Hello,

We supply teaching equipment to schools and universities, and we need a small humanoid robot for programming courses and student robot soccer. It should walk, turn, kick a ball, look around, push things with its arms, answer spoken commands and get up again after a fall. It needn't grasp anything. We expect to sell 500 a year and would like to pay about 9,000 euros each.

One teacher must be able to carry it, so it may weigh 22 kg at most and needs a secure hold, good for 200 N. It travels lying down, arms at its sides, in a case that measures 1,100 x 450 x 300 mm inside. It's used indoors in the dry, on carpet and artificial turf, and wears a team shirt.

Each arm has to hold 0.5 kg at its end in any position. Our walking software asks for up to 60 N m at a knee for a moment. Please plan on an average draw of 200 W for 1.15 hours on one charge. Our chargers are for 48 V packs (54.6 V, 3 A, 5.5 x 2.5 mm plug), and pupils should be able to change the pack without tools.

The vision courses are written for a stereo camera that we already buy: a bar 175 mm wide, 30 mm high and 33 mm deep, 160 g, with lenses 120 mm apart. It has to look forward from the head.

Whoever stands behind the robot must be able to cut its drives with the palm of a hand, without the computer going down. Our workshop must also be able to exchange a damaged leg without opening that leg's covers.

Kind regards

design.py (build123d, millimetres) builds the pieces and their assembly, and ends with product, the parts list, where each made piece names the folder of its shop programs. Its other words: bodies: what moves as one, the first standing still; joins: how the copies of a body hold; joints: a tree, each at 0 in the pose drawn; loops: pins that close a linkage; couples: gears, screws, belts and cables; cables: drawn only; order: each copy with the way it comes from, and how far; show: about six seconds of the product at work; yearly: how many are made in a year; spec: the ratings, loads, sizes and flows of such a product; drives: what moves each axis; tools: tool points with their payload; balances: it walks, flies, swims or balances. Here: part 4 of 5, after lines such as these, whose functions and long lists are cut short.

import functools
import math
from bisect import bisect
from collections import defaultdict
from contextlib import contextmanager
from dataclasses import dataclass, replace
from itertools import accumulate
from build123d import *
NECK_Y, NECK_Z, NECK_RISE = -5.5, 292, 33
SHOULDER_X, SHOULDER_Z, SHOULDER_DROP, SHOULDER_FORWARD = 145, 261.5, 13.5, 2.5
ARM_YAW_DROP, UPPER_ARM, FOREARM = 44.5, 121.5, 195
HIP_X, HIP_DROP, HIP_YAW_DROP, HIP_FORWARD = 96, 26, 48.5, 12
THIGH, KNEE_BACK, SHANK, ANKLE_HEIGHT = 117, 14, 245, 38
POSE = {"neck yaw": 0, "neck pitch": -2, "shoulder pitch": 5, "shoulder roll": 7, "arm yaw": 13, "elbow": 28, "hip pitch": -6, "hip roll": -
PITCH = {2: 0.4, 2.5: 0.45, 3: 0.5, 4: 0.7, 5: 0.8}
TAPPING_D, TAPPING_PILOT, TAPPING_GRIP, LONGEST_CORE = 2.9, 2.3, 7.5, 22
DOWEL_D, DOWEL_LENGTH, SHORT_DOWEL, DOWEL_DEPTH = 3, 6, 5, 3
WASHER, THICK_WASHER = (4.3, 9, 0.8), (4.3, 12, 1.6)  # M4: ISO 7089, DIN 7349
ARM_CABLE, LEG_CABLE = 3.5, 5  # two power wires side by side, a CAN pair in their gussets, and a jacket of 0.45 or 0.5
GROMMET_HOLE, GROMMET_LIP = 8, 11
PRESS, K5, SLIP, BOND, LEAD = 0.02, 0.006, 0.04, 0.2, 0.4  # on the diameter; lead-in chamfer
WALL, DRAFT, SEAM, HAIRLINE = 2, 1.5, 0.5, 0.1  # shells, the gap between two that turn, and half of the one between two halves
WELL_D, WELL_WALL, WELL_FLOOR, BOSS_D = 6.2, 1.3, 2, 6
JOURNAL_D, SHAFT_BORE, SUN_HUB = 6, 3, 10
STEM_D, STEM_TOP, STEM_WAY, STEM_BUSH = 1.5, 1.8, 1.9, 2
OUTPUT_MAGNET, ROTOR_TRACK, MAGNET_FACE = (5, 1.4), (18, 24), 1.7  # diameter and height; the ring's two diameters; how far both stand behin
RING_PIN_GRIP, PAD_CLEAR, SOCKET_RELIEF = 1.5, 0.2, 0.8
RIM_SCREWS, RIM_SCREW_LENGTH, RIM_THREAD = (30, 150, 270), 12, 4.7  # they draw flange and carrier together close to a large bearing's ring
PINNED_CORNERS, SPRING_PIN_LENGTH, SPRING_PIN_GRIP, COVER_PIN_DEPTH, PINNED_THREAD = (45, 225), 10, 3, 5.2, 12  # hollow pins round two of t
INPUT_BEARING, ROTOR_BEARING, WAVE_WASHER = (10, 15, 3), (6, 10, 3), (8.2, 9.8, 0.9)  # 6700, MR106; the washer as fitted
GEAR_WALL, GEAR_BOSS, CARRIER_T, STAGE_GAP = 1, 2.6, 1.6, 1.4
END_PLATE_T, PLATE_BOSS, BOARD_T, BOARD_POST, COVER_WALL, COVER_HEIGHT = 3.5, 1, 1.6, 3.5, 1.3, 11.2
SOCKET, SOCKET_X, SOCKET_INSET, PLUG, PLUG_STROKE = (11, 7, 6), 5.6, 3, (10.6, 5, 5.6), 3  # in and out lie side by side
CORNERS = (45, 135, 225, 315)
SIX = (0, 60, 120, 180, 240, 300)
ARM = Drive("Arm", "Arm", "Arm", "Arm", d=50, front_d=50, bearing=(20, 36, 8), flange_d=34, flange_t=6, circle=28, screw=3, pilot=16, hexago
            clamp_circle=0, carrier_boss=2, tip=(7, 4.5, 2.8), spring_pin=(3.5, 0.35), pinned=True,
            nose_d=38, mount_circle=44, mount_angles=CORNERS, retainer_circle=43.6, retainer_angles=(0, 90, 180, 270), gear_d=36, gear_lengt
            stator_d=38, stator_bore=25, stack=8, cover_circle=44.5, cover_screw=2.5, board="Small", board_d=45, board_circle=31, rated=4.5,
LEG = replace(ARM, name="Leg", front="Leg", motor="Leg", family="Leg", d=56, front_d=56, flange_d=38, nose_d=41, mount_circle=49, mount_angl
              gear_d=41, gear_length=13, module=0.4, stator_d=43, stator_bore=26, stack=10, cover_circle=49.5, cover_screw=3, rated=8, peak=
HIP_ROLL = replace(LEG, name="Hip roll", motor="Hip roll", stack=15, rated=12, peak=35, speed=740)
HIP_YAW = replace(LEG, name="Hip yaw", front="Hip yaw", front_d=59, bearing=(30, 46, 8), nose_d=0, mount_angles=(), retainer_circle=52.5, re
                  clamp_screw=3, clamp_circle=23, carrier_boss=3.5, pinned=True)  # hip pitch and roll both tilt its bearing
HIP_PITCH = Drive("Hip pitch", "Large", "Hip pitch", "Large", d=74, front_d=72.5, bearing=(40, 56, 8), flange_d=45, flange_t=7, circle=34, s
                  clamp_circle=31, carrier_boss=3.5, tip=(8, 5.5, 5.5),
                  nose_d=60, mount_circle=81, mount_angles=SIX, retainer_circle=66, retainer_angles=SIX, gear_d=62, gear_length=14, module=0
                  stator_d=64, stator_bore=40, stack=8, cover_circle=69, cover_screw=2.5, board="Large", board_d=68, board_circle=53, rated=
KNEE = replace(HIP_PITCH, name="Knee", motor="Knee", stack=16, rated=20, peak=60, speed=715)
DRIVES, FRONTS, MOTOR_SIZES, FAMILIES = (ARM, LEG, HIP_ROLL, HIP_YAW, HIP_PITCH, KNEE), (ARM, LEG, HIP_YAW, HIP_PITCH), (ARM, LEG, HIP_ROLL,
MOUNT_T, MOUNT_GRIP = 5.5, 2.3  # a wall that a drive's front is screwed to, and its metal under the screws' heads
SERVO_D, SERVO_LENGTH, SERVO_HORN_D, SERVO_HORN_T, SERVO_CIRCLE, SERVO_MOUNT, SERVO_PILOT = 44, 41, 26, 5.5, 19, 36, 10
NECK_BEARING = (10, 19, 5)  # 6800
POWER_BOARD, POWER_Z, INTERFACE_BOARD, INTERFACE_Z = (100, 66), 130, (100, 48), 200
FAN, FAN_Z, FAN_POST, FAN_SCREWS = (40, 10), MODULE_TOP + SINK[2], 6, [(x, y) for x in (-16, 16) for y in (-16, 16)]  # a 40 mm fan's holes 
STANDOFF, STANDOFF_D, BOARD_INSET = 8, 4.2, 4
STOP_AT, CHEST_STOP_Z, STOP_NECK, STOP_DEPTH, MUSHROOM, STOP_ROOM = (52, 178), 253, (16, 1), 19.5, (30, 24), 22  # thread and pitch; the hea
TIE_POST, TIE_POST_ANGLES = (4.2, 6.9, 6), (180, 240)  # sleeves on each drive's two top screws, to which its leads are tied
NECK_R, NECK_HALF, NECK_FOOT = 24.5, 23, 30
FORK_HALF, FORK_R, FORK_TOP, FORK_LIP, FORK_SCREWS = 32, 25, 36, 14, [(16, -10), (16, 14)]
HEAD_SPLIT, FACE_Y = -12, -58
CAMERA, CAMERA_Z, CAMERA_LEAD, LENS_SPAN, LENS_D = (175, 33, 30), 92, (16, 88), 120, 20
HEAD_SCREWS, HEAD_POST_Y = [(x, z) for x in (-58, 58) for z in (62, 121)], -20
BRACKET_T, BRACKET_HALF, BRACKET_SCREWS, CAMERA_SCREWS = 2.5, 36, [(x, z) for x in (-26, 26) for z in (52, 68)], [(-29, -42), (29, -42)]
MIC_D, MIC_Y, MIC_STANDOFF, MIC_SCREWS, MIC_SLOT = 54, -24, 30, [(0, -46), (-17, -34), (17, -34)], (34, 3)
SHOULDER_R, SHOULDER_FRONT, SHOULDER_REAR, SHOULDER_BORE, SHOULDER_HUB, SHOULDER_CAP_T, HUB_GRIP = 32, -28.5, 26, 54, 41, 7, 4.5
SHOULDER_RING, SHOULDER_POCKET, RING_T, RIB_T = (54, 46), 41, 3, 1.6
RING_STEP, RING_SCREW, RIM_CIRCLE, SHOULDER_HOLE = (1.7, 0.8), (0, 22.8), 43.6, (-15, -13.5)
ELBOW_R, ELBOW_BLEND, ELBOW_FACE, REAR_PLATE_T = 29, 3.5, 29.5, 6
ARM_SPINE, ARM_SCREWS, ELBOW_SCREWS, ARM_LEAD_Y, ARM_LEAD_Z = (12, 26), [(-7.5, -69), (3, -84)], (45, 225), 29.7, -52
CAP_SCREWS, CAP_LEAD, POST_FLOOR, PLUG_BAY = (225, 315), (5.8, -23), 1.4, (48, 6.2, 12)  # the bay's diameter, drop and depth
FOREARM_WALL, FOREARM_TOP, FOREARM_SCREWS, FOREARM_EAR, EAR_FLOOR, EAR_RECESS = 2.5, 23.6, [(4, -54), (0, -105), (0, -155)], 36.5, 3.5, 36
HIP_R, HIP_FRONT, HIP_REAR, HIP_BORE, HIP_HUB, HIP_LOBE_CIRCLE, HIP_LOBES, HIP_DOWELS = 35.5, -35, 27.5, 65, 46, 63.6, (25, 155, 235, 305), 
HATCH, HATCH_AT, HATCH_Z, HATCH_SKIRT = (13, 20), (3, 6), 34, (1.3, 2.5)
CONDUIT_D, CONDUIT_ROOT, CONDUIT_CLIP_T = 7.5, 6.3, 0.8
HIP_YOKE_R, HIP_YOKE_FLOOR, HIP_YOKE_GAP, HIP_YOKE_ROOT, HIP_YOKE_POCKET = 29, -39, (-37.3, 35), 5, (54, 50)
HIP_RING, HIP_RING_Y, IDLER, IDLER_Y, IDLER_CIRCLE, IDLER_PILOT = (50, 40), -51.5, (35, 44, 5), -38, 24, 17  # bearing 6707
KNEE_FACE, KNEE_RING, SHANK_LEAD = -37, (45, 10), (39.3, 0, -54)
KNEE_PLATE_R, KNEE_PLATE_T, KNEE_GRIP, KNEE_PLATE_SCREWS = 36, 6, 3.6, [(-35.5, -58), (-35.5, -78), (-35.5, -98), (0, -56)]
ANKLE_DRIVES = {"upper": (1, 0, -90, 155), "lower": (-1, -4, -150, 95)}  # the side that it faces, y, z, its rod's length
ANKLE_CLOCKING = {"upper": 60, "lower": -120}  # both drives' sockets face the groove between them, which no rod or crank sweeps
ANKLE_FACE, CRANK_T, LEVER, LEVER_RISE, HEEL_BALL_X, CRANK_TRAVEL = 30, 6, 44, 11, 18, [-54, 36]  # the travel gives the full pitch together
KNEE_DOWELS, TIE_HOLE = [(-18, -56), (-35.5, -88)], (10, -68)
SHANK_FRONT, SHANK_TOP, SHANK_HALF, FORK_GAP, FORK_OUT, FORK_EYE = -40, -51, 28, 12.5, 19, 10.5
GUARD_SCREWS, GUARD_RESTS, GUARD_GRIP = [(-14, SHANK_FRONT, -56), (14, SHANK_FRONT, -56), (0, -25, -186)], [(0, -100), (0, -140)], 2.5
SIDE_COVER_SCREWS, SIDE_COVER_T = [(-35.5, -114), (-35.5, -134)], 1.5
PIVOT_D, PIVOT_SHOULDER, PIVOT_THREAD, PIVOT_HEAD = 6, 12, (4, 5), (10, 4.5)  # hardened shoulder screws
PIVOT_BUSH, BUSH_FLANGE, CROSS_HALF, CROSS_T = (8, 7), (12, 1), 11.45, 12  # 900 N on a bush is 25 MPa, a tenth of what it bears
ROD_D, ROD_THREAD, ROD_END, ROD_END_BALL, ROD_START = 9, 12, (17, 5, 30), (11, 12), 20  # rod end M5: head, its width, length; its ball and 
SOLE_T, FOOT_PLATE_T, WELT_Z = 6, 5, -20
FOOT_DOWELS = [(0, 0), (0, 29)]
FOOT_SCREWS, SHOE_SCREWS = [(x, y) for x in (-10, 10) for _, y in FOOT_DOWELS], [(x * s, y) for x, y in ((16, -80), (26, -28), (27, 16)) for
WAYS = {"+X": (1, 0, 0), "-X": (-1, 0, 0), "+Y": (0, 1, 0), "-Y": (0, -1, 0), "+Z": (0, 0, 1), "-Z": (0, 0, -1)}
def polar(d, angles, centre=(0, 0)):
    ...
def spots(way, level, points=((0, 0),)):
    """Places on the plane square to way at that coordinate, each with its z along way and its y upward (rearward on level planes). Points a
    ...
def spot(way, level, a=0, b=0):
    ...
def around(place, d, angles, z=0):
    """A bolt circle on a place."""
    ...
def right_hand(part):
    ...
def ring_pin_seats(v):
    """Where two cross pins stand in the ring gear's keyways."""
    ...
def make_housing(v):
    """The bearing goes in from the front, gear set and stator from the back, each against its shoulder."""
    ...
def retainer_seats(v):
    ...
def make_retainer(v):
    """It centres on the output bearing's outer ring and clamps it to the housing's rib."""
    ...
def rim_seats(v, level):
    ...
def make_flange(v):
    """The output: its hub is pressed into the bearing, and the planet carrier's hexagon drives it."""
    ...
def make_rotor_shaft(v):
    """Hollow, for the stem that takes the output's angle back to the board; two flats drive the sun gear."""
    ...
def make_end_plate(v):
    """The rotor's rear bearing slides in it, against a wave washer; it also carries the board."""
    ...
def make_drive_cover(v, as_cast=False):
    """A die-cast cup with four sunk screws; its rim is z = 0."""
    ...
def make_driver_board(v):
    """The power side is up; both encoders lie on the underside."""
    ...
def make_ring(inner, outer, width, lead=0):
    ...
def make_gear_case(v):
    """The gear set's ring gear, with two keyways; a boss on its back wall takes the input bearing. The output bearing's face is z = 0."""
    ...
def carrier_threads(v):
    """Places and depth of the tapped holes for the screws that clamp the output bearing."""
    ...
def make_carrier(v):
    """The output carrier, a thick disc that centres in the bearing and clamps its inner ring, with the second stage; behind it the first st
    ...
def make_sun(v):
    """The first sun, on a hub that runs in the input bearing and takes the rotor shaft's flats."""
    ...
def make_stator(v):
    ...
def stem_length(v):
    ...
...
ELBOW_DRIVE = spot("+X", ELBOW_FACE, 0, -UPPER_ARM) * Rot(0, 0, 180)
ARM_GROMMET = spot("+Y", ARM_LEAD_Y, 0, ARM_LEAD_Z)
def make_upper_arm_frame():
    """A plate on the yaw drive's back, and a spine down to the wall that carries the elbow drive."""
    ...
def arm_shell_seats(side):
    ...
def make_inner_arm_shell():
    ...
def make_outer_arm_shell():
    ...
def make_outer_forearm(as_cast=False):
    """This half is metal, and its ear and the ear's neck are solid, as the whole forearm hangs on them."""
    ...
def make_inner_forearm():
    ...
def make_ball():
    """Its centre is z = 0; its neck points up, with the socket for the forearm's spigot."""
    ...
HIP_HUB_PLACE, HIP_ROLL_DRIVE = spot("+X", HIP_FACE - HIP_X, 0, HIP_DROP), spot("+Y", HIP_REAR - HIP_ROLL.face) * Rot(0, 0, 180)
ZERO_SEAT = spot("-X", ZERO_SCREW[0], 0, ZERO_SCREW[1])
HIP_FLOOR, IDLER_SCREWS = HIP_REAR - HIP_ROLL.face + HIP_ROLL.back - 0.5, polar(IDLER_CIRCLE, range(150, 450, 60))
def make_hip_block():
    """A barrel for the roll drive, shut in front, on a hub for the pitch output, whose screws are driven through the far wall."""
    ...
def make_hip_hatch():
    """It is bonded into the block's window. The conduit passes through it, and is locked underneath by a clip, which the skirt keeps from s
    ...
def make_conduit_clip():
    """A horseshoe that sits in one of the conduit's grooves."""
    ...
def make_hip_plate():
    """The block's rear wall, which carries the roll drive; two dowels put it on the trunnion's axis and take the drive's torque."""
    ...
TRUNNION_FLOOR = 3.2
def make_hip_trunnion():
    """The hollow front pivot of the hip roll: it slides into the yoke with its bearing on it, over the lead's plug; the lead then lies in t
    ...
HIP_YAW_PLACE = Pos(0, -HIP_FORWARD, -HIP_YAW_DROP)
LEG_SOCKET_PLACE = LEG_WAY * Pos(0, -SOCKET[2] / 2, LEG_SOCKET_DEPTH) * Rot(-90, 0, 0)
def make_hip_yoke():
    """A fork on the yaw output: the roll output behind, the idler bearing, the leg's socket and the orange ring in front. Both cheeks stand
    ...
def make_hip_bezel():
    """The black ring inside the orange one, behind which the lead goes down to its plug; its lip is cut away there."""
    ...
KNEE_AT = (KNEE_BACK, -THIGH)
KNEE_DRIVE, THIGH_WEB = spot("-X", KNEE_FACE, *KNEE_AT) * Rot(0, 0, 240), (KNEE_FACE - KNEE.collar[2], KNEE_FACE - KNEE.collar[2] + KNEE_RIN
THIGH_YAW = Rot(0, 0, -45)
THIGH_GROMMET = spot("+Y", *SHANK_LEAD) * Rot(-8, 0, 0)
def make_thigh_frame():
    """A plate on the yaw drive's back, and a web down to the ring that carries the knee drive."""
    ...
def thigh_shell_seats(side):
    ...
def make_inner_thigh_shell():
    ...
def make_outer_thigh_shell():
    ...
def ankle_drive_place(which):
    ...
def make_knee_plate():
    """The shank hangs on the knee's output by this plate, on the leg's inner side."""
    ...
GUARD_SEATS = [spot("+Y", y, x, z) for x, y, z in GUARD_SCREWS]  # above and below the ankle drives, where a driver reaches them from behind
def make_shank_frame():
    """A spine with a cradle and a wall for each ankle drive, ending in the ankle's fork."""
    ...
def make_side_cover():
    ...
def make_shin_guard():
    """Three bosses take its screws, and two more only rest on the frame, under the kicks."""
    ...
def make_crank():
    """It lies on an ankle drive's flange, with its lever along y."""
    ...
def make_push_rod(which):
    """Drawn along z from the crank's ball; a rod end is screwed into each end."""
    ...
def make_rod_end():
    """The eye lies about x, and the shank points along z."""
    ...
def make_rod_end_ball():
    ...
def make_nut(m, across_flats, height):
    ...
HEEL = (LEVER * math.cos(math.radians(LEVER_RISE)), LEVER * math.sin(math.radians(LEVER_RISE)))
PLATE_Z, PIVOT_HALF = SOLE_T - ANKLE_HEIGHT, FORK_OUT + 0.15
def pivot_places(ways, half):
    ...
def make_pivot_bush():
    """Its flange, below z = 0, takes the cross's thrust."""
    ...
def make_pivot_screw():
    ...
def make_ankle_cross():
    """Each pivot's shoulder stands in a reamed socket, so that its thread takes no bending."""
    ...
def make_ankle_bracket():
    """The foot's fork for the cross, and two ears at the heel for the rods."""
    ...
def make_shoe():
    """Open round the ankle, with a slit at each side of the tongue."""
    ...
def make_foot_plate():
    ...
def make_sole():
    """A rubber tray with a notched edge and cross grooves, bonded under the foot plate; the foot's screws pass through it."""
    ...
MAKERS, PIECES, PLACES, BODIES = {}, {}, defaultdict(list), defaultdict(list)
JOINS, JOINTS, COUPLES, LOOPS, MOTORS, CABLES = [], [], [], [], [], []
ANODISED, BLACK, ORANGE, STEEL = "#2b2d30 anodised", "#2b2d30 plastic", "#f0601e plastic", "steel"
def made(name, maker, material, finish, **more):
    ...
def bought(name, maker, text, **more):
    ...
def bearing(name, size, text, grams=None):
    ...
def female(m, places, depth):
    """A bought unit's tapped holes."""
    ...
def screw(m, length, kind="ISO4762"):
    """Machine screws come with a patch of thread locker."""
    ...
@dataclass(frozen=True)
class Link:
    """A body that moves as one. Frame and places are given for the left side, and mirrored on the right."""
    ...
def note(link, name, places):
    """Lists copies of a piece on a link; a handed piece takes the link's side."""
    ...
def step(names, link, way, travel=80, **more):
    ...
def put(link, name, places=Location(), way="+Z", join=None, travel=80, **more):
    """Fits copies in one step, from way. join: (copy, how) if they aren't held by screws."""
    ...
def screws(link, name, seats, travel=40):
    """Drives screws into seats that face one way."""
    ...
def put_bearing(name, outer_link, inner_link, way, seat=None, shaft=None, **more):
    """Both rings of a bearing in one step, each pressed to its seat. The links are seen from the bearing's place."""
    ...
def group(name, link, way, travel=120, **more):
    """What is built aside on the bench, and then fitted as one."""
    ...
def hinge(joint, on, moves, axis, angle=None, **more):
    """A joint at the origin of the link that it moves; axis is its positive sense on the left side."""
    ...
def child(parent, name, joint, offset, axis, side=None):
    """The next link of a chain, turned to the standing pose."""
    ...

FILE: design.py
# ---------------------------------------------------------------- drives
ring_grams = lambda inner, outer, width, density: round(math.pi / 4 * (outer ** 2 - inner ** 2) * width * density / 1000)
bearing("Input bearing", INPUT_BEARING, "ball bearing 6700 10 x 15 x 3", 1.4)
bearing("Rotor bearing", ROTOR_BEARING, "ball bearing MR106-2Z 6 x 10 x 3", 0.8)
bought("Wave washer", lambda: make_ring(*WAVE_WASHER), "bearing preload wave washer 8.2 x 9.8, 1.4 free, 8 N at 0.9", material="spring steel", finish=STEEL, grams=0.05, flexible=True)
bought("Rotor encoder ring", make_rotor_track, "multipole encoder ring 24 x 18, seven pole pairs, on a steel hub", material="steel", finish="blackened steel", grams=2)
bought("Output encoder magnet", lambda: make_ring(STEM_D + 0.04, *OUTPUT_MAGNET), "diametric encoder magnet 5 x 1.5 x 1.4", material="steel", finish="nickel", grams=0.2)
bought("Stem bush", lambda: make_ring(STEM_D + 0.03, SHAFT_BORE + 0.06, STEM_BUSH), "plastic plain bearing 1.5 x 3 x 2", material="acetal (POM)", finish=BLACK, grams=0.02)
bought("Bus socket", make_bus_socket, "keyed power and CAN socket, 2 + 2 poles, 60 V 30 A", material="PA6", finish="#d8b020 plastic", grams=1)
bought("Bus plug", make_bus_plug, "keyed power and CAN plug with push-in crimp contacts, 2 + 2 poles, 60 V 30 A", material="PA6", finish=BLACK, grams=1)
bought("Board post", make_board_post, "male-female hexagon standoff M2 x 3.5", material="brass", finish="brass", grams=0.3,
       threads=[{"male": True, "d": 2, "pitch": PITCH[2], "from": [0, 0, 0], "to": [0, 0, -3]}, *female(2, spots("+Z", BOARD_POST), 3)])
bought("Retainer screw", lambda: make_sunk_screw(2.5, 8), "countersunk screw ISO 14581 M2.5 x 8", material="steel", finish="blackened steel", grams=0.3,
       threads=[{"male": True, "d": 2.5, "pitch": PITCH[2.5], "from": [0, 0, -1.6], "to": [0, 0, -8]}])
for name, length in (("Dowel", DOWEL_LENGTH), ("Short dowel", SHORT_DOWEL)):
    bought(name, functools.partial(make_dowel, length), f"ISO2338 {DOWEL_D}x{length}")
bought("Thick washer M4", lambda: make_ring(*THICK_WASHER), "thick washer DIN 7349 for M4", material="steel", finish="blackened steel", grams=1.3)
for d, wall in (ARM.spring_pin, LEG.spring_pin):
    bought(f"Spring pin {d}", functools.partial(make_ring, d - 2 * wall, d + PRESS, SPRING_PIN_LENGTH, 0.15), f"slotted spring pin, light duty, ISO 13337 {d} x {SPRING_PIN_LENGTH}",
           material="spring steel", finish="blackened steel", grams=round(d * wall / 4.5, 1))
for v in (ARM, HIP_PITCH):
    made(f"{v.board} driver board", functools.partial(make_driver_board, v), "FR4", "green")
for v in FAMILIES:
    made(f"{v.family} end plate", functools.partial(make_end_plate, v), "aluminium 6061-T6", ANODISED)
    made(f"{v.family} drive cover", functools.partial(make_drive_cover, v), "aluminium A380", "black paint")
for v in FRONTS:
    made(f"{v.front} output flange", functools.partial(make_flange, v), "aluminium 7075-T6", ANODISED)
    made(f"{v.front} bearing retainer", functools.partial(make_retainer, v), "aluminium 7075-T6", ANODISED)
    bearing(f"{v.front} output bearing", v.bearing, "sealed crossed-roller bearing {} x {} x {}".format(*v.bearing), ring_grams(*v.bearing, 7.2))
    gear_set = f"two-stage planetary reducer {v.ratio}:1, {v.gear_d} mm, module {v.module}, ring {v.ring_teeth}, suns {v.suns[0]} and {v.suns[1]}, for a {v.bearing[0]} mm hub"
    grams = ring_grams(0, v.gear_d, v.gear_length, 5.6)
    for part, maker, share in (("ring gear", make_gear_case, grams // 2), ("planet carrier", make_carrier, grams // 3 + ring_grams(v.hexagon, v.bearing[0], v.carrier_boss, 7.8)), ("sun gear", make_sun, 2.5)):
        bought(f"{v.front} {part}", functools.partial(maker, v), gear_set, material="steel", finish=STEEL, grams=share)
    PIECES[f"{v.front} planet carrier"]["threads"] = female(v.clamp_screw, *carrier_threads(v))
for v in DRIVES:
    made(f"{v.name} drive housing", functools.partial(make_housing, v), "aluminium 6061-T6", ANODISED)
for v in MOTOR_SIZES:
    made(f"{v.motor} rotor shaft", functools.partial(make_rotor_shaft, v), "stainless steel 303", "stainless steel")
    motor = f"frameless brushless motor {v.stator_d} x {v.stack}, 48 V, {v.peak / v.ratio / 0.9:.2f} N m peak, with thermistor"
    bought(f"{v.motor} stator", functools.partial(make_stator, v), motor, material="steel", finish="copper", grams=ring_grams(v.stator_bore, v.stator_d, v.stack + 3, 6.2))
    bought(f"{v.motor} rotor", functools.partial(make_ring, v.rotor_bore, v.stator_bore - 0.8, v.stack), motor, material="steel", finish="nickel", grams=ring_grams(v.rotor_bore, v.stator_bore - 0.8, v.stack, 7.6))
    bought(f"{v.motor} encoder stem", functools.partial(make_stem, v), f"ground stainless pin {STEM_D} x {stem_length(v):.1f}", material="stainless steel", finish="stainless steel", grams=0.5)

SOCKETS, FLANGES = {}, {}  # each drive's two bus sockets, as links seen from them, with their copies; its flange, by link and place


def build_drive(v, joint, case, output, late=()):
    """Builds a drive for a joint. case and output: the links that carry its housing and its flange, seen from the output face. late: cover screws that also hold another piece."""
    name = f"{case.side} {joint}".strip()
    rotor, z = Link(name + " rotor", case.frame, case.side), lambda level: Pos(0, 0, level)
    housing = put(case, f"{v.name} drive housing")
    for seat in ring_pin_seats(v):
        put(case.at(seat), "Dowel", z(-RING_PIN_GRIP), join=(housing, "press"), travel=20)
    _, inner = put_bearing(f"{v.front} output bearing", case.at(z(v.gear_front)), output.at(z(v.gear_front)), "+Z", seat=housing)
    put(case, f"{v.front} bearing retainer")
    screws(case, "Retainer screw", retainer_seats(v))
    flange = FLANGES[output.name, *output.point(0, 0, 0)] = put(output, f"{v.front} output flange", join=(inner, "press"))
    with group(f"{joint} gear set", case, "-Z"):
        ring, carrier, sun = (note(link, f"{v.front} {part}", z(v.gear_front))[0] for link, part in ((case, "ring gear"), (output, "planet carrier"), (rotor, "sun gear")))
        step([ring, carrier, sun], case, "-Z")
        boss = z(v.gear_back - GEAR_BOSS)
        _, front = put_bearing("Input bearing", case.at(boss), rotor.at(boss), "-Z", seat=ring)
        stem = put(output, f"{v.motor} encoder stem", z(v.gear_front + STEM_TOP), "-Z", (carrier, "press"))
    if v.clamp_circle:
        screws(output, screw(v.clamp_screw, RIM_SCREW_LENGTH), rim_seats(v, v.clamp_seat))
    else:
        put(output, "Thick washer M4", z(v.clamp_seat), travel=20)
        screws(output, screw(v.clamp_screw, 2 * v.clamp_screw), [z(v.clamp_seat + THICK_WASHER[2])])
    stator = put(case, f"{v.motor} stator", z(v.core_front), "-Z", (housing, "glue"))
    rear = z(v.plate_front + PLATE_BOSS - ROTOR_BEARING[2])
    with group(f"{joint} rotor on its shaft", case, "-Z"):
        shaft = put(rotor, f"{v.motor} rotor shaft", join=(sun, "glue"))
        magnets = put(rotor, f"{v.motor} rotor", z(v.core_back), "+Z", (shaft, "glue"))
        put_bearing("Rotor bearing", case.at(rear), rotor.at(rear), "-Z", shaft=shaft)
        put(rotor, "Stem bush", z(v.plate_back), "-Z", (shaft, "press"))
    with group(f"{joint} end plate", case, "-Z"):
        put(case, f"{v.family} end plate", z(v.plate_back))
        put(case, "Wave washer", rear * z(-WAVE_WASHER[2]))
    corners = [180 - a if case.side == "right" else a for a in PINNED_CORNERS if v.pinned]  # the drives of both sides are alike, not mirrored
    pins = [put(case, f"Spring pin {v.spring_pin[0]}", place, "-Z", (housing, "press"), 20) for place in spots("-Z", v.rim + SPRING_PIN_GRIP, polar(v.cover_circle, corners))]
    put(rotor, "Rotor encoder ring", z(v.plate_back), "-Z", (shaft, "glue"))
    put(output, "Output encoder magnet", z(v.plate_back - MAGNET_FACE), "-Z", (stem, "glue"))
    JOINS.extend([[ring, housing, "glue"], [front, sun, "glue"], [carrier, flange, "glue"]])  # ring gear, sun gear, the input bearing's inner ring and the carrier's hexagon are bedded in retaining compound
    board_place = spot("-Z", v.board_front)
    put(case, "Board post", around(board_place, v.board_circle, (0, 180), -BOARD_POST), "-Z")
    with group(f"{joint} board", case, "-Z"):
        board = put(case, f"{v.board} driver board", board_place)
        sockets = [case.at(board_place * Pos(x, v.socket_y, BOARD_T)) for x in (-SOCKET_X, SOCKET_X)]
        SOCKETS[name] = [(socket, put(socket, "Bus socket", join=(board, "solder"))) for socket in sockets]
    screws(case, screw(2, 4), around(board_place, v.board_circle, (0, 180), BOARD_T))
    cover = put(case, f"{v.family} drive cover", z(v.plate_back), "-Z")
    JOINS.extend([spring_pin, cover, "press"] for spring_pin in pins)
    if early := [a for a in CORNERS if a not in late]:
        screws(case, screw(v.cover_screw, 20 if v.pinned else 16), spots("-Z", v.back + v.scallop, polar(v.cover_circle, early)))
    axis = next(j["axis"] for j in JOINTS if j["name"] == name)
    JOINTS.append({"name": rotor.name, "type": "hinge", "on": case.name, "moves": rotor.name, "at": case.point(0, 0, 0), "axis": axis})
    forward = next(j["on"] for j in JOINTS if j["name"] == name) == case.name
    COUPLES.append({"follows": rotor.name, "drive": name, "ratio": v.ratio if forward else -v.ratio, "between": [sun, carrier], "unit": True})
    MOTORS.append({"joint": name, "by": [stator, magnets], "rated": v.rated, "peak": v.peak, "speed": v.speed})
    lead = v.board_circle / 2
    CABLES.append({"d": 2.4, "finish": "red rubber", "through": [[case.name, case.point(0, lead, level), case.way("-Z")] for level in (v.core_back - 2, v.board_front)]})


def plug_in(side, joint, ports=(0, 1), aside=True):
    """Pushes the leads' plugs into a drive's sockets, which are alike; their contacts' springs hold them. aside: they come from behind the drive."""
    for port in ports:
        socket, copy = SOCKETS[f"{side} {joint}"][port]
        way = {"path": [[(PLUG_STROKE + 0.1) * v for v in socket.way("-Y")], [14 * v for v in socket.way("+Z")]]} if aside else {"travel": 20}
        put(socket, "Bus plug", way="-Y", join=(copy, "press"), **way)


def fit_drive(v, joint, case, output, way, late=(), travel=120):
    with group(f"{joint} drive", case, way, travel):
        build_drive(v, joint, case, output, late)


def screw_front(v, case):
    """Screws a drive's front to its wall, or its collar to its ring."""
    if v.collar:
        screws(case, screw(4, 14), around(Location(), v.mount_circle, v.mount_angles, v.collar[1]))
    else:
        screws(case, screw(3, 10), around(Location(), v.mount_circle, v.mount_angles, v.face + MOUNT_GRIP))


def screw_back(v, case, grip=REAR_PLATE_T, angles=CORNERS, length=30):
    screws(case, screw(v.cover_screw, length), spots("-Z", v.back - grip, polar(v.cover_circle, angles)))

def dowel(v, output, name="Dowel"):
    flange = FLANGES[output.name, *output.point(0, 0, 0)]
    put(output, name, Pos(0, v.circle / 2, -DOWEL_DEPTH), join=(flange, "press"), travel=30)


def screw_output(v, output, grip, length, kind="ISO4762", travel=40):
    screws(output, screw(v.screw, length, kind), around(Location(), v.circle, SIX, grip), travel)


def handed(name, maker, *how):
    made(f"Left {name.lower()}", maker, *how)
    made(f"Right {name.lower()}", lambda: right_hand(maker()), *how)


MILLED, SHELL, NYLON = ("aluminium 7075-T6", ANODISED), ("PC-ABS", BLACK), ("PA6-GF30", BLACK)
FRAME, SHEET = ("aluminium 6061-T6", ANODISED), ("aluminium 5052-H32", "aluminium")
for name, maker, how in [
    ("Pelvis", make_pelvis, MILLED), ("Front pelvis cover", make_front_pelvis_cover, SHELL), ("Rear pelvis cover", make_rear_pelvis_cover, SHELL), ("Base plate", make_base_plate, FRAME),
    ("Front plate", make_front_plate, FRAME), ("Rear plate", make_rear_plate, FRAME), ("Shoulder mount", make_shoulder_mount, FRAME), ("Neck deck", make_neck_deck, FRAME),
    ("Side wall", make_side_wall, FRAME), ("Battery guide", make_battery_guide, SHEET), ("Chest shell", make_chest_shell, ("PC-ABS", "#d9dadf paint")), ("Grille", make_grille, ("stainless steel 304", "black paint")),
    ("Back shell", make_back_shell, ("PC-ABS", "#d9dadf paint")), ("Belly", make_belly, SHELL), ("Collar", make_collar, SHELL), ("Handle", make_handle, NYLON), ("Chest post", make_chest_post, NYLON),
    ("Jersey front", lambda: make_jersey(-1), ("fabric", "#27335f fabric")), ("Jersey back", lambda: make_jersey(1), ("fabric", "#27335f fabric")),
    ("Power board", make_power_board, ("FR4", "green")), ("Interface board", lambda: make_board(INTERFACE_BOARD), ("FR4", "green")), ("Microphone board", make_microphone_board, ("FR4", "green")),
    ("Neck barrel", make_neck_barrel, FRAME), ("Driven fork", make_driven_fork, FRAME), ("Idler fork", make_idler_fork, FRAME), ("Head bracket", make_head_bracket, SHEET),
    ("Head front", make_head_front, SHELL), ("Head back", make_head_back, SHELL), ("Face plate", make_face_plate, ("PC", "#44464a plastic")),
    ("Shoulder cap", make_shoulder_cap, SHELL), ("Shoulder yoke", make_shoulder_yoke, MILLED), ("Shoulder ring", lambda: make_orange_ring(SHOULDER_RING, True), ("ABS", ORANGE)),
    ("Ball", make_ball, ("rubber EPDM", "#26282a rubber")), ("Microphone duct", make_microphone_duct, ("rubber EPDM", "black rubber")), ("Hip bezel", make_hip_bezel, ("ABS", BLACK)),
    ("Hip hatch", make_hip_hatch, SHELL), ("Hip plate", make_hip_plate, MILLED), ("Hip trunnion", make_hip_trunnion, MILLED), ("Hip yoke", make_hip_yoke, MILLED),
    ("Hip ring", lambda: make_orange_ring(HIP_RING), ("ABS", ORANGE)), ("Side cover", make_side_cover, ("aluminium 5052-H32", ANODISED)), ("Shin guard", make_shin_guard, SHELL),
    ("Crank", make_crank, MILLED), ("Long push rod", lambda: make_push_rod("upper"), ("aluminium 7075-T6", "#f0601e anodised aluminium")),
    ("Short push rod", lambda: make_push_rod("lower"), ("aluminium 7075-T6", "#f0601e anodised aluminium")), ("Ankle cross", make_ankle_cross, ("alloy steel 42CrMo4", "blackened steel")),
    ("Ankle bracket", make_ankle_bracket, MILLED), ("Foot plate", make_foot_plate, FRAME), ("Shoe", make_shoe, ("TPU", BLACK)), ("Sole", make_sole, ("rubber NR", "#33363a rubber")),
]:
    made(name, maker, *how)
for name, maker, how in [
    ("Ear", make_ear, SHELL), ("Shoulder block", make_shoulder_block, MILLED), ("Upper arm frame", make_upper_arm_frame, MILLED), ("Inner arm shell", make_inner_arm_shell, SHELL),
    ("Outer arm shell", make_outer_arm_shell, SHELL), ("Inner forearm", make_inner_forearm, NYLON), ("Outer forearm", make_outer_forearm, ("aluminium A380", "#2b2d30 paint")), ("Hip block", make_hip_block, MILLED),
    ("Thigh frame", make_thigh_frame, MILLED), ("Inner thigh shell", make_inner_thigh_shell, SHELL), ("Outer thigh shell", make_outer_thigh_shell, SHELL), ("Knee plate", make_knee_plate, MILLED),
    ("Shank frame", make_shank_frame, MILLED),
]:
    handed(name, maker, *how)


SERVO, STEREO, ROD_END_UNIT = "geared brushless servo actuator 44 mm, 48 V, 6 N m peak, CAN, two encoders", "stereo camera ZED, 120 mm base, USB 5 V 2 W", "high-misalignment rod end M5, male"
bought("Neck servo case", make_servo_case, SERVO, material="aluminium", finish=ANODISED, grams=165, threads=female(2.5, spots("+Z", -SERVO_HORN_T, polar(SERVO_MOUNT, CORNERS)), 7))
bought("Neck servo horn", make_servo_horn, SERVO, material="aluminium", finish="aluminium", grams=15, threads=female(2.5, spots("+Z", 0, polar(SERVO_CIRCLE, CORNERS)), 7))
bought("Camera", make_camera, STEREO, material="aluminium", finish="#0c0c10 plastic", grams=160, threads=female(3, spots("+Z", SHELF_Z, CAMERA_SCREWS), 7))
bought("Camera lens", make_lens, STEREO, material="glass", finish="#4a4c52 plastic", grams=2)
bought("Battery", make_battery, "lithium-ion battery pack 48 V 5 Ah, 40 A peak, with protection board and thermistor", material="ABS", finish=BLACK, grams=1250)
bought("Battery plug", make_battery_plug, "blind-mate battery connector with floating contacts, 60 V 60 A", material="PA6", finish="#d8b020 plastic", grams=8, threads=female(3, spots("-Z", 0, [(x, 0) for x, _ in PLUG_SCREWS]), 6.5))
bought("Battery stop", make_battery_stop, "self-adhesive rubber bumper 12 x 5, 90 Shore A", material="rubber EPDM", finish="black rubber", grams=0.7)
bought("Computer", make_computer, "Jetson Orin NX on its carrier board, with the cooler's steel spring bracket, 12 V 25 W", material="FR4", finish="green", grams=90, threads=female(2.5, COLLAR_MOUTHS, COLLAR_THREAD))
bought("Heat sink", make_heat_sink, "finned heat sink 60 x 41 with thermal paste, for a 40 mm fan", material="aluminium", finish=ANODISED, grams=48, threads=female(3, spots("+Z", FAN_Z, FAN_SCREWS), FAN_THREAD))
bought("Fan", make_fan, "fan 40 x 10, 5 V 1 W", material="PBT-GF30", finish=BLACK, grams=12)
bought("Speaker", make_speaker, "box speaker 4 ohm 3 W", material="ABS", finish=BLACK, grams=16)
for name, text, finish in (("Button", "panel push button, 60 V 0.5 A", BLACK), ("Power button", "momentary panel push button, 60 V 0.5 A", "nickel"),
                           ("Status light", "RGB panel indicator LED, 5 V 20 mA", "#30d0b0 plastic"), ("Charging socket", "DC socket 5.5 x 2.5, 60 V 5 A", "nickel")):
    _, m, pitch, depth, proud = PANEL_PARTS[name]
    thread = lambda male, end: [{"male": male, "d": m, "pitch": pitch, "from": [0, 0, 0], "to": [0, 0, end]}]
    bought(name, functools.partial(make_panel_part, m, depth, proud), text, material="brass", finish=finish, grams=2, threads=thread(True, -7))
    bought(f"Panel nut M{m}", functools.partial(make_nut, m, m + 2.5, 2), f"thin panel nut M{m} x {pitch}", material="brass", finish="nickel", grams=0.5, threads=thread(False, 2))
stop_thread = lambda male, end: [{"male": male, "d": STOP_NECK[0], "pitch": STOP_NECK[1], "from": [0, 0, 0], "to": [0, 0, end]}]
bought("Stop button", make_stop_button, "emergency stop switch for a 16 mm hole, 30 mm mushroom head, latching, turn to release, normally closed, 60 V 0.5 A", material="PA6", finish="#c0281e plastic", grams=13,
       threads=stop_thread(True, -9))
bought("Panel nut M16", lambda: make_nut(STOP_NECK[0], 19, 3), "thin panel nut M16 x 1", material="brass", finish="nickel", grams=2.8, threads=stop_thread(False, 3))
bought("Cable bush", make_cable_bush, f"split snap-in cable bush for a {BUSH_D} mm hole", material="PA6", finish=BLACK, grams=0.5)
bought("Lead bush", make_lead_bush, "split rubber cable bush 2.6 x 6", material="rubber EPDM", finish="black rubber", grams=0.1)
bought("Leg socket", make_leg_socket, "keyed power and CAN cable socket with a moulded strain relief, 2 + 2 poles, 60 V 30 A", material="TPU", finish=BLACK, grams=3)
bought("Washer M4", lambda: make_ring(*WASHER), "ISO7089 M4", finish="blackened steel")
bought("Conduit clip", make_conduit_clip, "locking clip for 7.5 mm corrugated conduit", material="PA6", finish=BLACK, grams=0.05)
for name, d in (("Grommet", ARM_CABLE), ("Leg grommet", LEG_CABLE)):
    bought(name, functools.partial(make_grommet, d), f"split rubber grommet {d} x {GROMMET_HOLE} for a {WALL} mm wall", material="rubber EPDM", finish="black rubber", grams=0.3)
bought("Conduit elbow", make_conduit_elbow, "snap-in elbow fitting for 7.5 mm corrugated conduit", material="PA6", finish=BLACK, grams=2)
bought("Network socket", make_network_socket, "snap-in RJ45 panel coupler", material="PA6", finish="nickel", grams=8)
bought("Rod end", make_rod_end, ROD_END_UNIT, material="steel", finish="blackened steel", grams=9, threads=[{"male": True, "d": 5, "pitch": 0.8, "from": [0, 0, ROD_END[2]], "to": [0, 0, 12]}])
bought("Rod end ball", make_rod_end_ball, ROD_END_UNIT, material="steel", finish=STEEL, grams=4)
bought("Tie post", lambda: make_ring(*TIE_POST, 0.3), "spacer sleeve for M4, 6 long", material="steel", finish="blackened steel", grams=1)
bought("Lock nut", lambda: make_nut(5, 8, 2.5), "ISO4035 M5")
bought("Pivot bush", make_pivot_bush, "flanged steel-backed PTFE plain bearing 6 x 8 x 12 x 7", material="steel", finish=STEEL, grams=1.6)
bought("Pivot screw", make_pivot_screw, "hardened and ground shoulder screw 6 x 12, M4 x 5, class 12.9, with thread locker", material="steel", finish="blackened steel", grams=5.7,
       threads=[{"male": True, "d": PIVOT_THREAD[0], "pitch": PITCH[PIVOT_THREAD[0]], "from": [0, 0, -PIVOT_SHOULDER], "to": [0, 0, -PIVOT_SHOULDER - PIVOT_THREAD[1]]}])
for length in (STANDOFF, MIC_STANDOFF):
    bought(f"Standoff M3x{length}", functools.partial(make_ring, 3, STANDOFF_D, length), f"STANDOFF M3x{length}")
bearing("Neck bearing", NECK_BEARING, "BEARING 6800")
bearing("Hip idler bearing", IDLER, "thin-section ball bearing 6707-2RS 35 x 44 x 5", 15)
TAPPING, WELL_SCREW = screw(TAPPING_D, 9.5, "TAPPING"), screw(3, 6, "ISO7380")
up = lambda places, rise: [p * Pos(0, 0, rise) for p in places]


def leg_frames(origin):
    """The left ankle's height with the trunk at origin, and the ankle's angles that put the sole flat."""
    spin = lambda axis, angle: Location((0, 0, 0), WAYS[axis], angle)
    shank = (origin * Pos(HIP_X, 0, 0) * spin("+X", POSE["hip pitch"]) * Pos(0, 0, -HIP_DROP) * spin("-Y", POSE["hip roll"]) * HIP_YAW_PLACE * spin("+Z", POSE["hip yaw"])
             * Pos(0, *KNEE_AT) * spin("+X", POSE["knee"]))
    plumb = Plane(shank).to_local_coords(shank.position + Vector(0, 0, 1))
    return (shank * Pos(0, 0, -SHANK)).position.Z, math.degrees(math.atan2(-plumb.Y, plumb.Z)), math.degrees(math.asin(plumb.X))


ankle_drop, POSE["ankle pitch"], POSE["ankle roll"] = leg_frames(Location())
trunk = Link("trunk", Pos(0, 0, ANKLE_HEIGHT - ankle_drop))
BODIES["trunk"] = []
SIDES, LINKS = ("left", "right"), {}


def crank_angle(shank, foot, which):
    """The lever's rise above the rearward line at which its rod reaches the heel."""
    side, y, z, length = ANKLE_DRIVES[which]
    heel, low, high = (foot.frame * Pos(side * HEEL_BALL_X, *HEEL)).position, -60, 60
    for _ in range(40):
        rise = (low + high) / 2
        ball = (shank.frame * Pos(side * (ANKLE_FACE - ROD_END_BALL[1] / 2), y, z) * Rot(rise, 0, 0) * Pos(0, LEVER, 0)).position
        low, high = (rise, high) if (ball - heel).length < length else (low, rise)
    return rise


def fit_bushes(fork, holder, ways, mouth):
    """They are drawn into the cheeks from inside the fork."""
    for place in pivot_places(ways, FORK_GAP):
        put(fork, "Pivot bush", place, join=(holder, "press"), path=[[PIVOT_BUSH[1] * v for v in fork.at(place).way("-Z")], [30 * v for v in fork.way(mouth)]])


def fit_pivots(cross, ways):
    for place in pivot_places(ways, PIVOT_HALF):
        screws(cross, "Pivot screw", [place], 18)


def build_shank(shank, cross, foot):
    frame = put(shank, "Shank frame")
    cranks = {}
    for which, (side, *_) in ANKLE_DRIVES.items():
        case = shank.at(ankle_drive_place(which) * Rot(0, 0, ANKLE_CLOCKING[which]))
        crank = cranks[which] = Link(f"{shank.side} {which} crank", shank.frame * ankle_drive_place(which) * Rot(0, 0, side * (crank_angle(shank, foot, which) - 90)), shank.side)
        hinge(f"{which} ankle", shank, crank, "+Z" if side > 0 else "-Z", range=CRANK_TRAVEL)
        fit_drive(LEG, f"{which} ankle", case, crank, "-Z")
        screw_front(LEG, case)
        plug_in(shank.side, f"{which} ankle", (0, 1) if which == "upper" else (1,))
        dowel(LEG, crank)
        put(crank, "Crank")
        screw_output(LEG, crank, 3, 8, "ISO7380")
    fit_bushes(shank.at(Pos(0, 0, -SHANK)), frame, ("+X", "-X"), "-Z")
    put(cross, "Ankle cross", way="-Z")
    fit_pivots(cross, ("+X", "-X"))
    with group("ankle bracket", foot, "-Z"):
        bracket = put(foot, "Ankle bracket")
        fit_bushes(foot, bracket, ("+Y", "-Y"), "+Z")
        put(foot, "Dowel", spots("-Z", PLATE_Z + FOOT_PLATE_T + DOWEL_DEPTH, FOOT_DOWELS), "-Z", (bracket, "press"), 20)
    fit_pivots(cross, ("+Y", "-Y"))
    for which, name in (("lower", "Short push rod"), ("upper", "Long push rod")):
        side, length, crank = ANKLE_DRIVES[which][0], ANKLE_DRIVES[which][3], cranks[which]
        top, heel = crank.at(Pos(0, LEVER, -ROD_END_BALL[1] / 2)), foot.at(spot("+X" if side > 0 else "-X", side * HEEL_BALL_X, *HEEL))
        along, across = (heel.frame.position - top.frame.position).normalized(), Plane(top.frame).z_dir
        rod = Link(f"{shank.side} {which} rod", Location(Plane(top.frame.position, x_dir=across - along * across.dot(along), z_dir=along)), shank.side)
        JOINTS.append({"name": rod.name, "type": "ball", "on": crank.name, "moves": rod.name, "at": rod.point(0, 0, 0), "axis": rod.way("+Z")})
        LOOPS.append({"between": [rod.name, foot.name], "type": "ball", "at": heel.point(0, 0, 0), "axis": heel.way("+Z")})
        with group(f"{which} rod", shank, "+Y"):
            put(rod, name)
            for end, eye in ((Location(), top), (Pos(0, 0, length) * Rot(180, 0, 0), heel)):
                with group(f"{which} {'crank' if eye is top else 'heel'} rod end", rod.at(end), "-Z", 30):
                    step(note(rod, "Rod end", end) + note(eye, "Rod end ball", Location()), rod, "+Z")
                    put(rod.at(end), "Lock nut", Pos(0, 0, ROD_START - 2.5), travel=20)
        screws(top, screw(5, 18, "ISO7380"), spots("-Z", -ROD_END_BALL[1] / 2), 19)
        screws(heel, screw(5, 18, "ISO7380"), spots("+Z", ROD_END_BALL[1] / 2), 19)
    with group("shoe", foot, "-Z"):
        plate = put(foot, "Foot plate", Pos(0, 0, PLATE_Z))
        put(foot, "Shoe")
        screws(foot, screw(TAPPING_D, 13, "TAPPING"), spots("-Z", PLATE_Z, SHOE_SCREWS))
    screws(foot, screw(4, 12, "ISO7380"), spots("-Z", PLATE_Z, FOOT_SCREWS))
    put(foot, "Sole", way="-Z", join=(plate, "glue"))
    put(shank, "Side cover", Pos(KNEE_FACE - SIDE_COVER_T / 2), "-X")
    screws(shank, screw(3, 8, "ISO7380"), spots("-X", KNEE_FACE - SIDE_COVER_T, SIDE_COVER_SCREWS))
    put(shank, "Dowel", spots("-X", KNEE_FACE + DOWEL_DEPTH, KNEE_DOWELS), "-X", (frame, "press"), 20)
    put(shank, "Knee plate", way="-X")
    screws(shank, screw(4, 12, "ISO7380"), spots("-X", KNEE_FACE - KNEE_GRIP, KNEE_PLATE_SCREWS))


def build_leg(hip):
    """hip: the link on the pitch output."""
    block_ = hip.at(Pos(0, 0, -HIP_DROP))
    yoke = child(hip, "hip yoke", "hip roll", (0, 0, -HIP_DROP), "-Y")
    thigh = child(yoke, "thigh", "hip yaw", HIP_YAW_PLACE.position, "+Z")
    shank = child(thigh, "shank", "knee", (0, *KNEE_AT), "+X")
    cross = child(shank, "ankle cross", "ankle pitch", (0, 0, -SHANK), "+X")
    foot = child(cross, "foot", "ankle roll", (0, 0, 0), "+Y")
    LINKS.update({link.name: link for link in (block_, yoke, thigh, shank)})
    with group("hip block", block_, "+X"):
        barrel = put(block_, "Hip block", way="+X")
        screws(block_, screw(5, 6), [ZERO_SEAT])
    screw_output(HIP_PITCH, block_.at(HIP_HUB_PLACE), 3.8, 10, travel=80)
    with group("hip hatch", block_, "+Z", 15):
        hatch = put(block_, "Hip hatch", Pos(*HATCH_AT, HATCH_Z))
        put(block_, "Conduit clip", Pos(*HATCH_AT, HATCH_Z - CONDUIT_CLIP_T), "-Z", (hatch, "press"), 10)
    JOINS.append([hatch, barrel, "glue"])
    roll_output, yaw_output, knee_output = yoke.at(spot("+Y", HIP_YOKE_GAP[1])), yoke.at(HIP_YAW_PLACE), shank.at(spot("-X", KNEE_FACE))
    put(block_, "Dowel", spots("+Y", HIP_REAR - DOWEL_DEPTH, polar(HIP_LOBE_CIRCLE, HIP_DOWELS)), "+Y", (barrel, "press"), 20)
    with group("hip roll drive on its plate", block_, "+Y"):
        fit_drive(HIP_ROLL, "hip roll", block_.at(HIP_ROLL_DRIVE), roll_output, "+Z")
        put(block_, "Hip plate", way="+Y")
        screw_front(HIP_ROLL, block_.at(HIP_ROLL_DRIVE))
        plug_in(hip.side, "hip roll")  # on the bench; the leg's short lead goes ahead, plug first, through the window in the block's front
    screws(block_, screw(3, 8), spots("+Y", HIP_REAR + MOUNT_GRIP, polar(HIP_LOBE_CIRCLE, HIP_LOBES)))
    dowel(HIP_ROLL, roll_output, "Short dowel")
    over_the_dowel = SHORT_DOWEL - DOWEL_DEPTH + 0.15  # the yoke has this much room along its axis, so the leg also comes off again
    with group("leg", yoke, "-Z", path=[[over_the_dowel * v for v in yoke.way("+Y")], [90 * v for v in yoke.way("-Z")]]):
        fit_drive(HIP_YAW, "hip yaw", thigh.at(THIGH_YAW), yaw_output, "+Z", CORNERS)
        plug_in(hip.side, "hip yaw")
        put(thigh, "Thigh frame", way="-Z")
        screw_back(HIP_YAW, thigh.at(THIGH_YAW))
        dowel(HIP_YAW, yaw_output)
        with group("hip yoke", yoke, "+Z"):  # before the shells, so that the socket's lead is laid round the yaw drive in the open
            fork = put(yoke, "Hip yoke")
            socket = put(yoke.at(LEG_SOCKET_PLACE), "Leg socket", way="+Y", join=(fork, "press"), travel=35)
        screw_output(HIP_YAW, yaw_output, HUB_GRIP, 10)
        fit_drive(KNEE, "knee", thigh.at(KNEE_DRIVE), knee_output, "+Z")
        screw_front(KNEE, thigh.at(KNEE_DRIVE))
        plug_in(hip.side, "knee")
        for side, name, way in ((-1, "Inner thigh shell", "-X"), (1, "Outer thigh shell", "+X")):
            put(thigh, name, way=way)
            screws(thigh, screw(3, 8, "ISO7380"), up(thigh_shell_seats(side), WELL_FLOOR), 60)
            if side < 0:
                put(thigh, "Leg grommet", THIGH_GROMMET, "+X", travel=60)
        dowel(KNEE, knee_output)
        with group("shank", shank, "-X"):
            build_shank(shank, cross, foot)
        screw_output(KNEE, knee_output, KNEE_GRIP, 10, "ISO7380")
        put(shank, "Shin guard", way="-Y")
        screws(shank, TAPPING, up(GUARD_SEATS, GUARD_GRIP), 80)
    screw_output(HIP_ROLL, roll_output, HUB_GRIP, 10)
    with group("hip trunnion", block_, "-Y"):
        trunnion = put(block_, "Hip trunnion", spot("-Y", HIP_FRONT))
        put_bearing("Hip idler bearing", yoke.at(spot("-Y", IDLER_Y)), block_.at(spot("-Y", IDLER_Y)), "-Z", shaft=trunnion)
    screws(block_, screw(3, 8), spots("-Y", HIP_FRONT - TRUNNION_FLOOR, IDLER_SCREWS))
    mouth = yoke.at(LEG_SOCKET_PLACE)  # the whole leg is plugged and unplugged here, in the open hub
    put(mouth, "Bus plug", join=(socket, "press"), path=[[(PLUG_STROKE + 3) * v for v in mouth.way("-Y")], [25 * v for v in yoke.way("-Y")]])
    with group("hip ring", yoke, "-Y"):
        ring = put(yoke, "Hip ring", spot("-Y", HIP_RING_Y))
        put(yoke, "Hip bezel", spot("-Y", HIP_RING_Y), "+Y", (ring, "glue"), 20)
    JOINS.append([ring, fork, "glue"])

def build_arm(shoulder):
    """shoulder: the link on the pitch output."""
    block_ = shoulder.at(Pos(0, 0, -SHOULDER_DROP))
    yoke = child(shoulder, "shoulder yoke", "shoulder roll", (0, -SHOULDER_FORWARD, -SHOULDER_DROP), "-Y")
    arm = child(yoke, "upper arm", "arm yaw", (0, 0, -ARM_YAW_DROP), "+Z")
    forearm = child(arm, "forearm", "elbow", (0, 0, -UPPER_ARM), "-X")
    LINKS.update({link.name: link for link in (block_, arm, forearm)})
    roll_case, roll_output = block_.at(spot("-Y", SHOULDER_ROLL_FACE)), yoke.at(spot("-Y", SHOULDER_ROLL_FACE + SHOULDER_FORWARD) * Rot(0, 0, 180))
    yaw_case, yaw_output, elbow_output = arm.at(Rot(0, 0, 180)), yoke.at(Pos(0, 0, -ARM_YAW_DROP)), forearm.at(spot("+X", ELBOW_FACE))
    put(block_, "Shoulder block", way="+X")
    screw_output(ARM, block_.at(SHOULDER_HUB_PLACE), HUB_GRIP, 10, travel=80)
    fit_drive(ARM, "shoulder roll", roll_case, roll_output, "-Z", CAP_SCREWS)
    screw_front(ARM, roll_case)
    plug_in(shoulder.side, "shoulder roll")
    rear = block_.at(spot("+Y", SHOULDER_REAR))
    cap = put(rear, "Shoulder cap")
    screw_back(ARM, roll_case, POST_FLOOR, CAP_SCREWS, 25)
    put(rear, "Grommet", CAP_GROMMETS, join=(cap, "snap"), travel=20)
    dowel(ARM, roll_output)
    with group("arm", yoke, "-Y"):
        fit_drive(ARM, "arm yaw", yaw_case, yaw_output, "+Z", CORNERS)
        plug_in(shoulder.side, "arm yaw")
        put(arm, "Upper arm frame", way="-Z")
        screw_back(ARM, yaw_case)
        fit_drive(ARM, "elbow", arm.at(ELBOW_DRIVE), elbow_output, "-Z", ELBOW_SCREWS)
        screw_front(ARM, arm.at(ELBOW_DRIVE))
        plug_in(shoulder.side, "elbow", (1,))
        for side, name, way in ((-1, "Inner arm shell", "-X"), (1, "Outer arm shell", "+X")):
            put(arm, name, way=way)
            screws(arm, WELL_SCREW, up(arm_shell_seats(side), WELL_FLOOR), 60)
            if side < 0:
                put(arm, "Grommet", ARM_GROMMET, "+X", travel=60)
        screw_back(ARM, arm.at(ELBOW_DRIVE), POST_FLOOR, ELBOW_SCREWS, 25)
        dowel(ARM, elbow_output)
        with group("forearm", forearm, "+X"):
            outer = put(forearm, "Outer forearm")
            put(forearm, "Inner forearm", way="-X")
            screws(forearm, screw(3, 8, "ISO7380"), spots("-X", -WELL_FLOOR, FOREARM_SCREWS))
            put(forearm, "Ball", Pos(0, 0, -FOREARM), "-Z", (outer, "glue"))
        screw_output(ARM, elbow_output, EAR_FLOOR, 8, "ISO7380")
        dowel(ARM, yaw_output)
        fork = put(yoke, "Shoulder yoke")
        screw_output(ARM, yaw_output, HUB_GRIP - 0.2, 10)
    screw_output(ARM, roll_output, HUB_GRIP, 10)
    screws(yoke, screw(2, 4), spots("-Y", RING_SEAT, [RING_SCREW]))
    put(yoke, "Shoulder ring", spot("-Y", RING_SEAT), "-Y", (fork, "glue"))


def fit_servo(joint, case, horn, way):
    parts = note(case, "Neck servo case", Location()) + note(horn, "Neck servo horn", Location())
    step(parts, case, way)
    screws(case, screw(2.5, 8), around(Location(), SERVO_MOUNT, CORNERS, 2.3 - SERVO_HORN_T))
    MOTORS.append({"joint": joint, "by": parts, "rated": 2.5, "peak": 6, "speed": 450})
    return parts[0]


def fit_board(link, name, place, holes, standoff, holder):
    """A board on self-clinching standoffs; place lies on the sheet's far face."""
    put(link.at(place), f"Standoff M3x{standoff}", [Pos(*h) for h in holes], "-Z", (holder, "press"), 30)
    board = put(link.at(place), name, Pos(0, 0, standoff))
    screws(link.at(place), screw(3, 8), [Pos(*h, standoff + BOARD_T) for h in holes])
    return board


def build_neck(neck, head):
    barrel = put(neck, "Neck barrel")
    screws(neck, screw(2.5, 10), around(Location(), SERVO_CIRCLE, CORNERS, 4), 70)
    horn = head.at(spot("+X", NECK_HALF + SEAM))
    servo = fit_servo("neck pitch", neck.at(NECK_SERVO), horn, "-Z")
    put(neck, "Lead bush", SERVO_LEAD, "+Y", (barrel, "glue"), 10)
    put(head, "Driven fork", way="+X")
    screws(horn, screw(2.5, 10), around(Location(), SERVO_CIRCLE, CORNERS, 5))
    seat = spot("-X", -NECK_HALF - SEAM)
    with group("idler fork", head, "-X"):  # the bearing is pressed in on the bench, so that no force passes its balls or the servo
        fork = put(head, "Idler fork", way="-X")
        _, inner = put_bearing("Neck bearing", head.at(seat), neck.at(Pos(0, 0, NECK_RISE) * seat), "-Z", seat=fork)
    JOINS.append([inner, servo, "glue"])  # retaining compound


def build_head(head):
    with group("head bracket", head, "+Z"):
        bracket = put(head, "Head bracket")
        put(head, f"Standoff M3x{MIC_STANDOFF}", spots("+Z", SHELF_Z, MIC_SCREWS), "-Z", (bracket, "press"), 25)
        step(note(head, "Camera", Location()) + note(head, "Camera lens", spots("-Y", FACE_Y - 0.3, [(x * LENS_SPAN / 2, CAMERA_Z) for x in (-1, 1)])), head, "-Y")
        screws(head, screw(3, 8), spots("+Z", SHELF_Z + BRACKET_T, CAMERA_SCREWS))
    screws(head, screw(3, 8), spots("+Z", FORK_TOP + BRACKET_T, FORK_HOLES))
    board = put(head, "Microphone board", Pos(0, MIC_Y, MIC_Z))
    screws(head, screw(3, 8), spots("+Z", MIC_Z + BOARD_T, MIC_SCREWS))
    put(head, "Microphone duct", join=(board, "glue"), travel=20)
    front = put(head, "Head front", way="-Y")
    screws(head, TAPPING, spots("+Y", RISER_Y + BRACKET_T, BRACKET_SCREWS))
    put(head, "Face plate", way="-Y", join=(front, "glue"))
    back = put(head, "Head back", way="+Y")
    screws(head, TAPPING, spots("+Y", HEAD_POST_Y + WELL_FLOOR, HEAD_SCREWS), 90)
    for side in SIDES:
        put(replace(head, side=side), "Ear", way="+X", join=(back, "glue"))
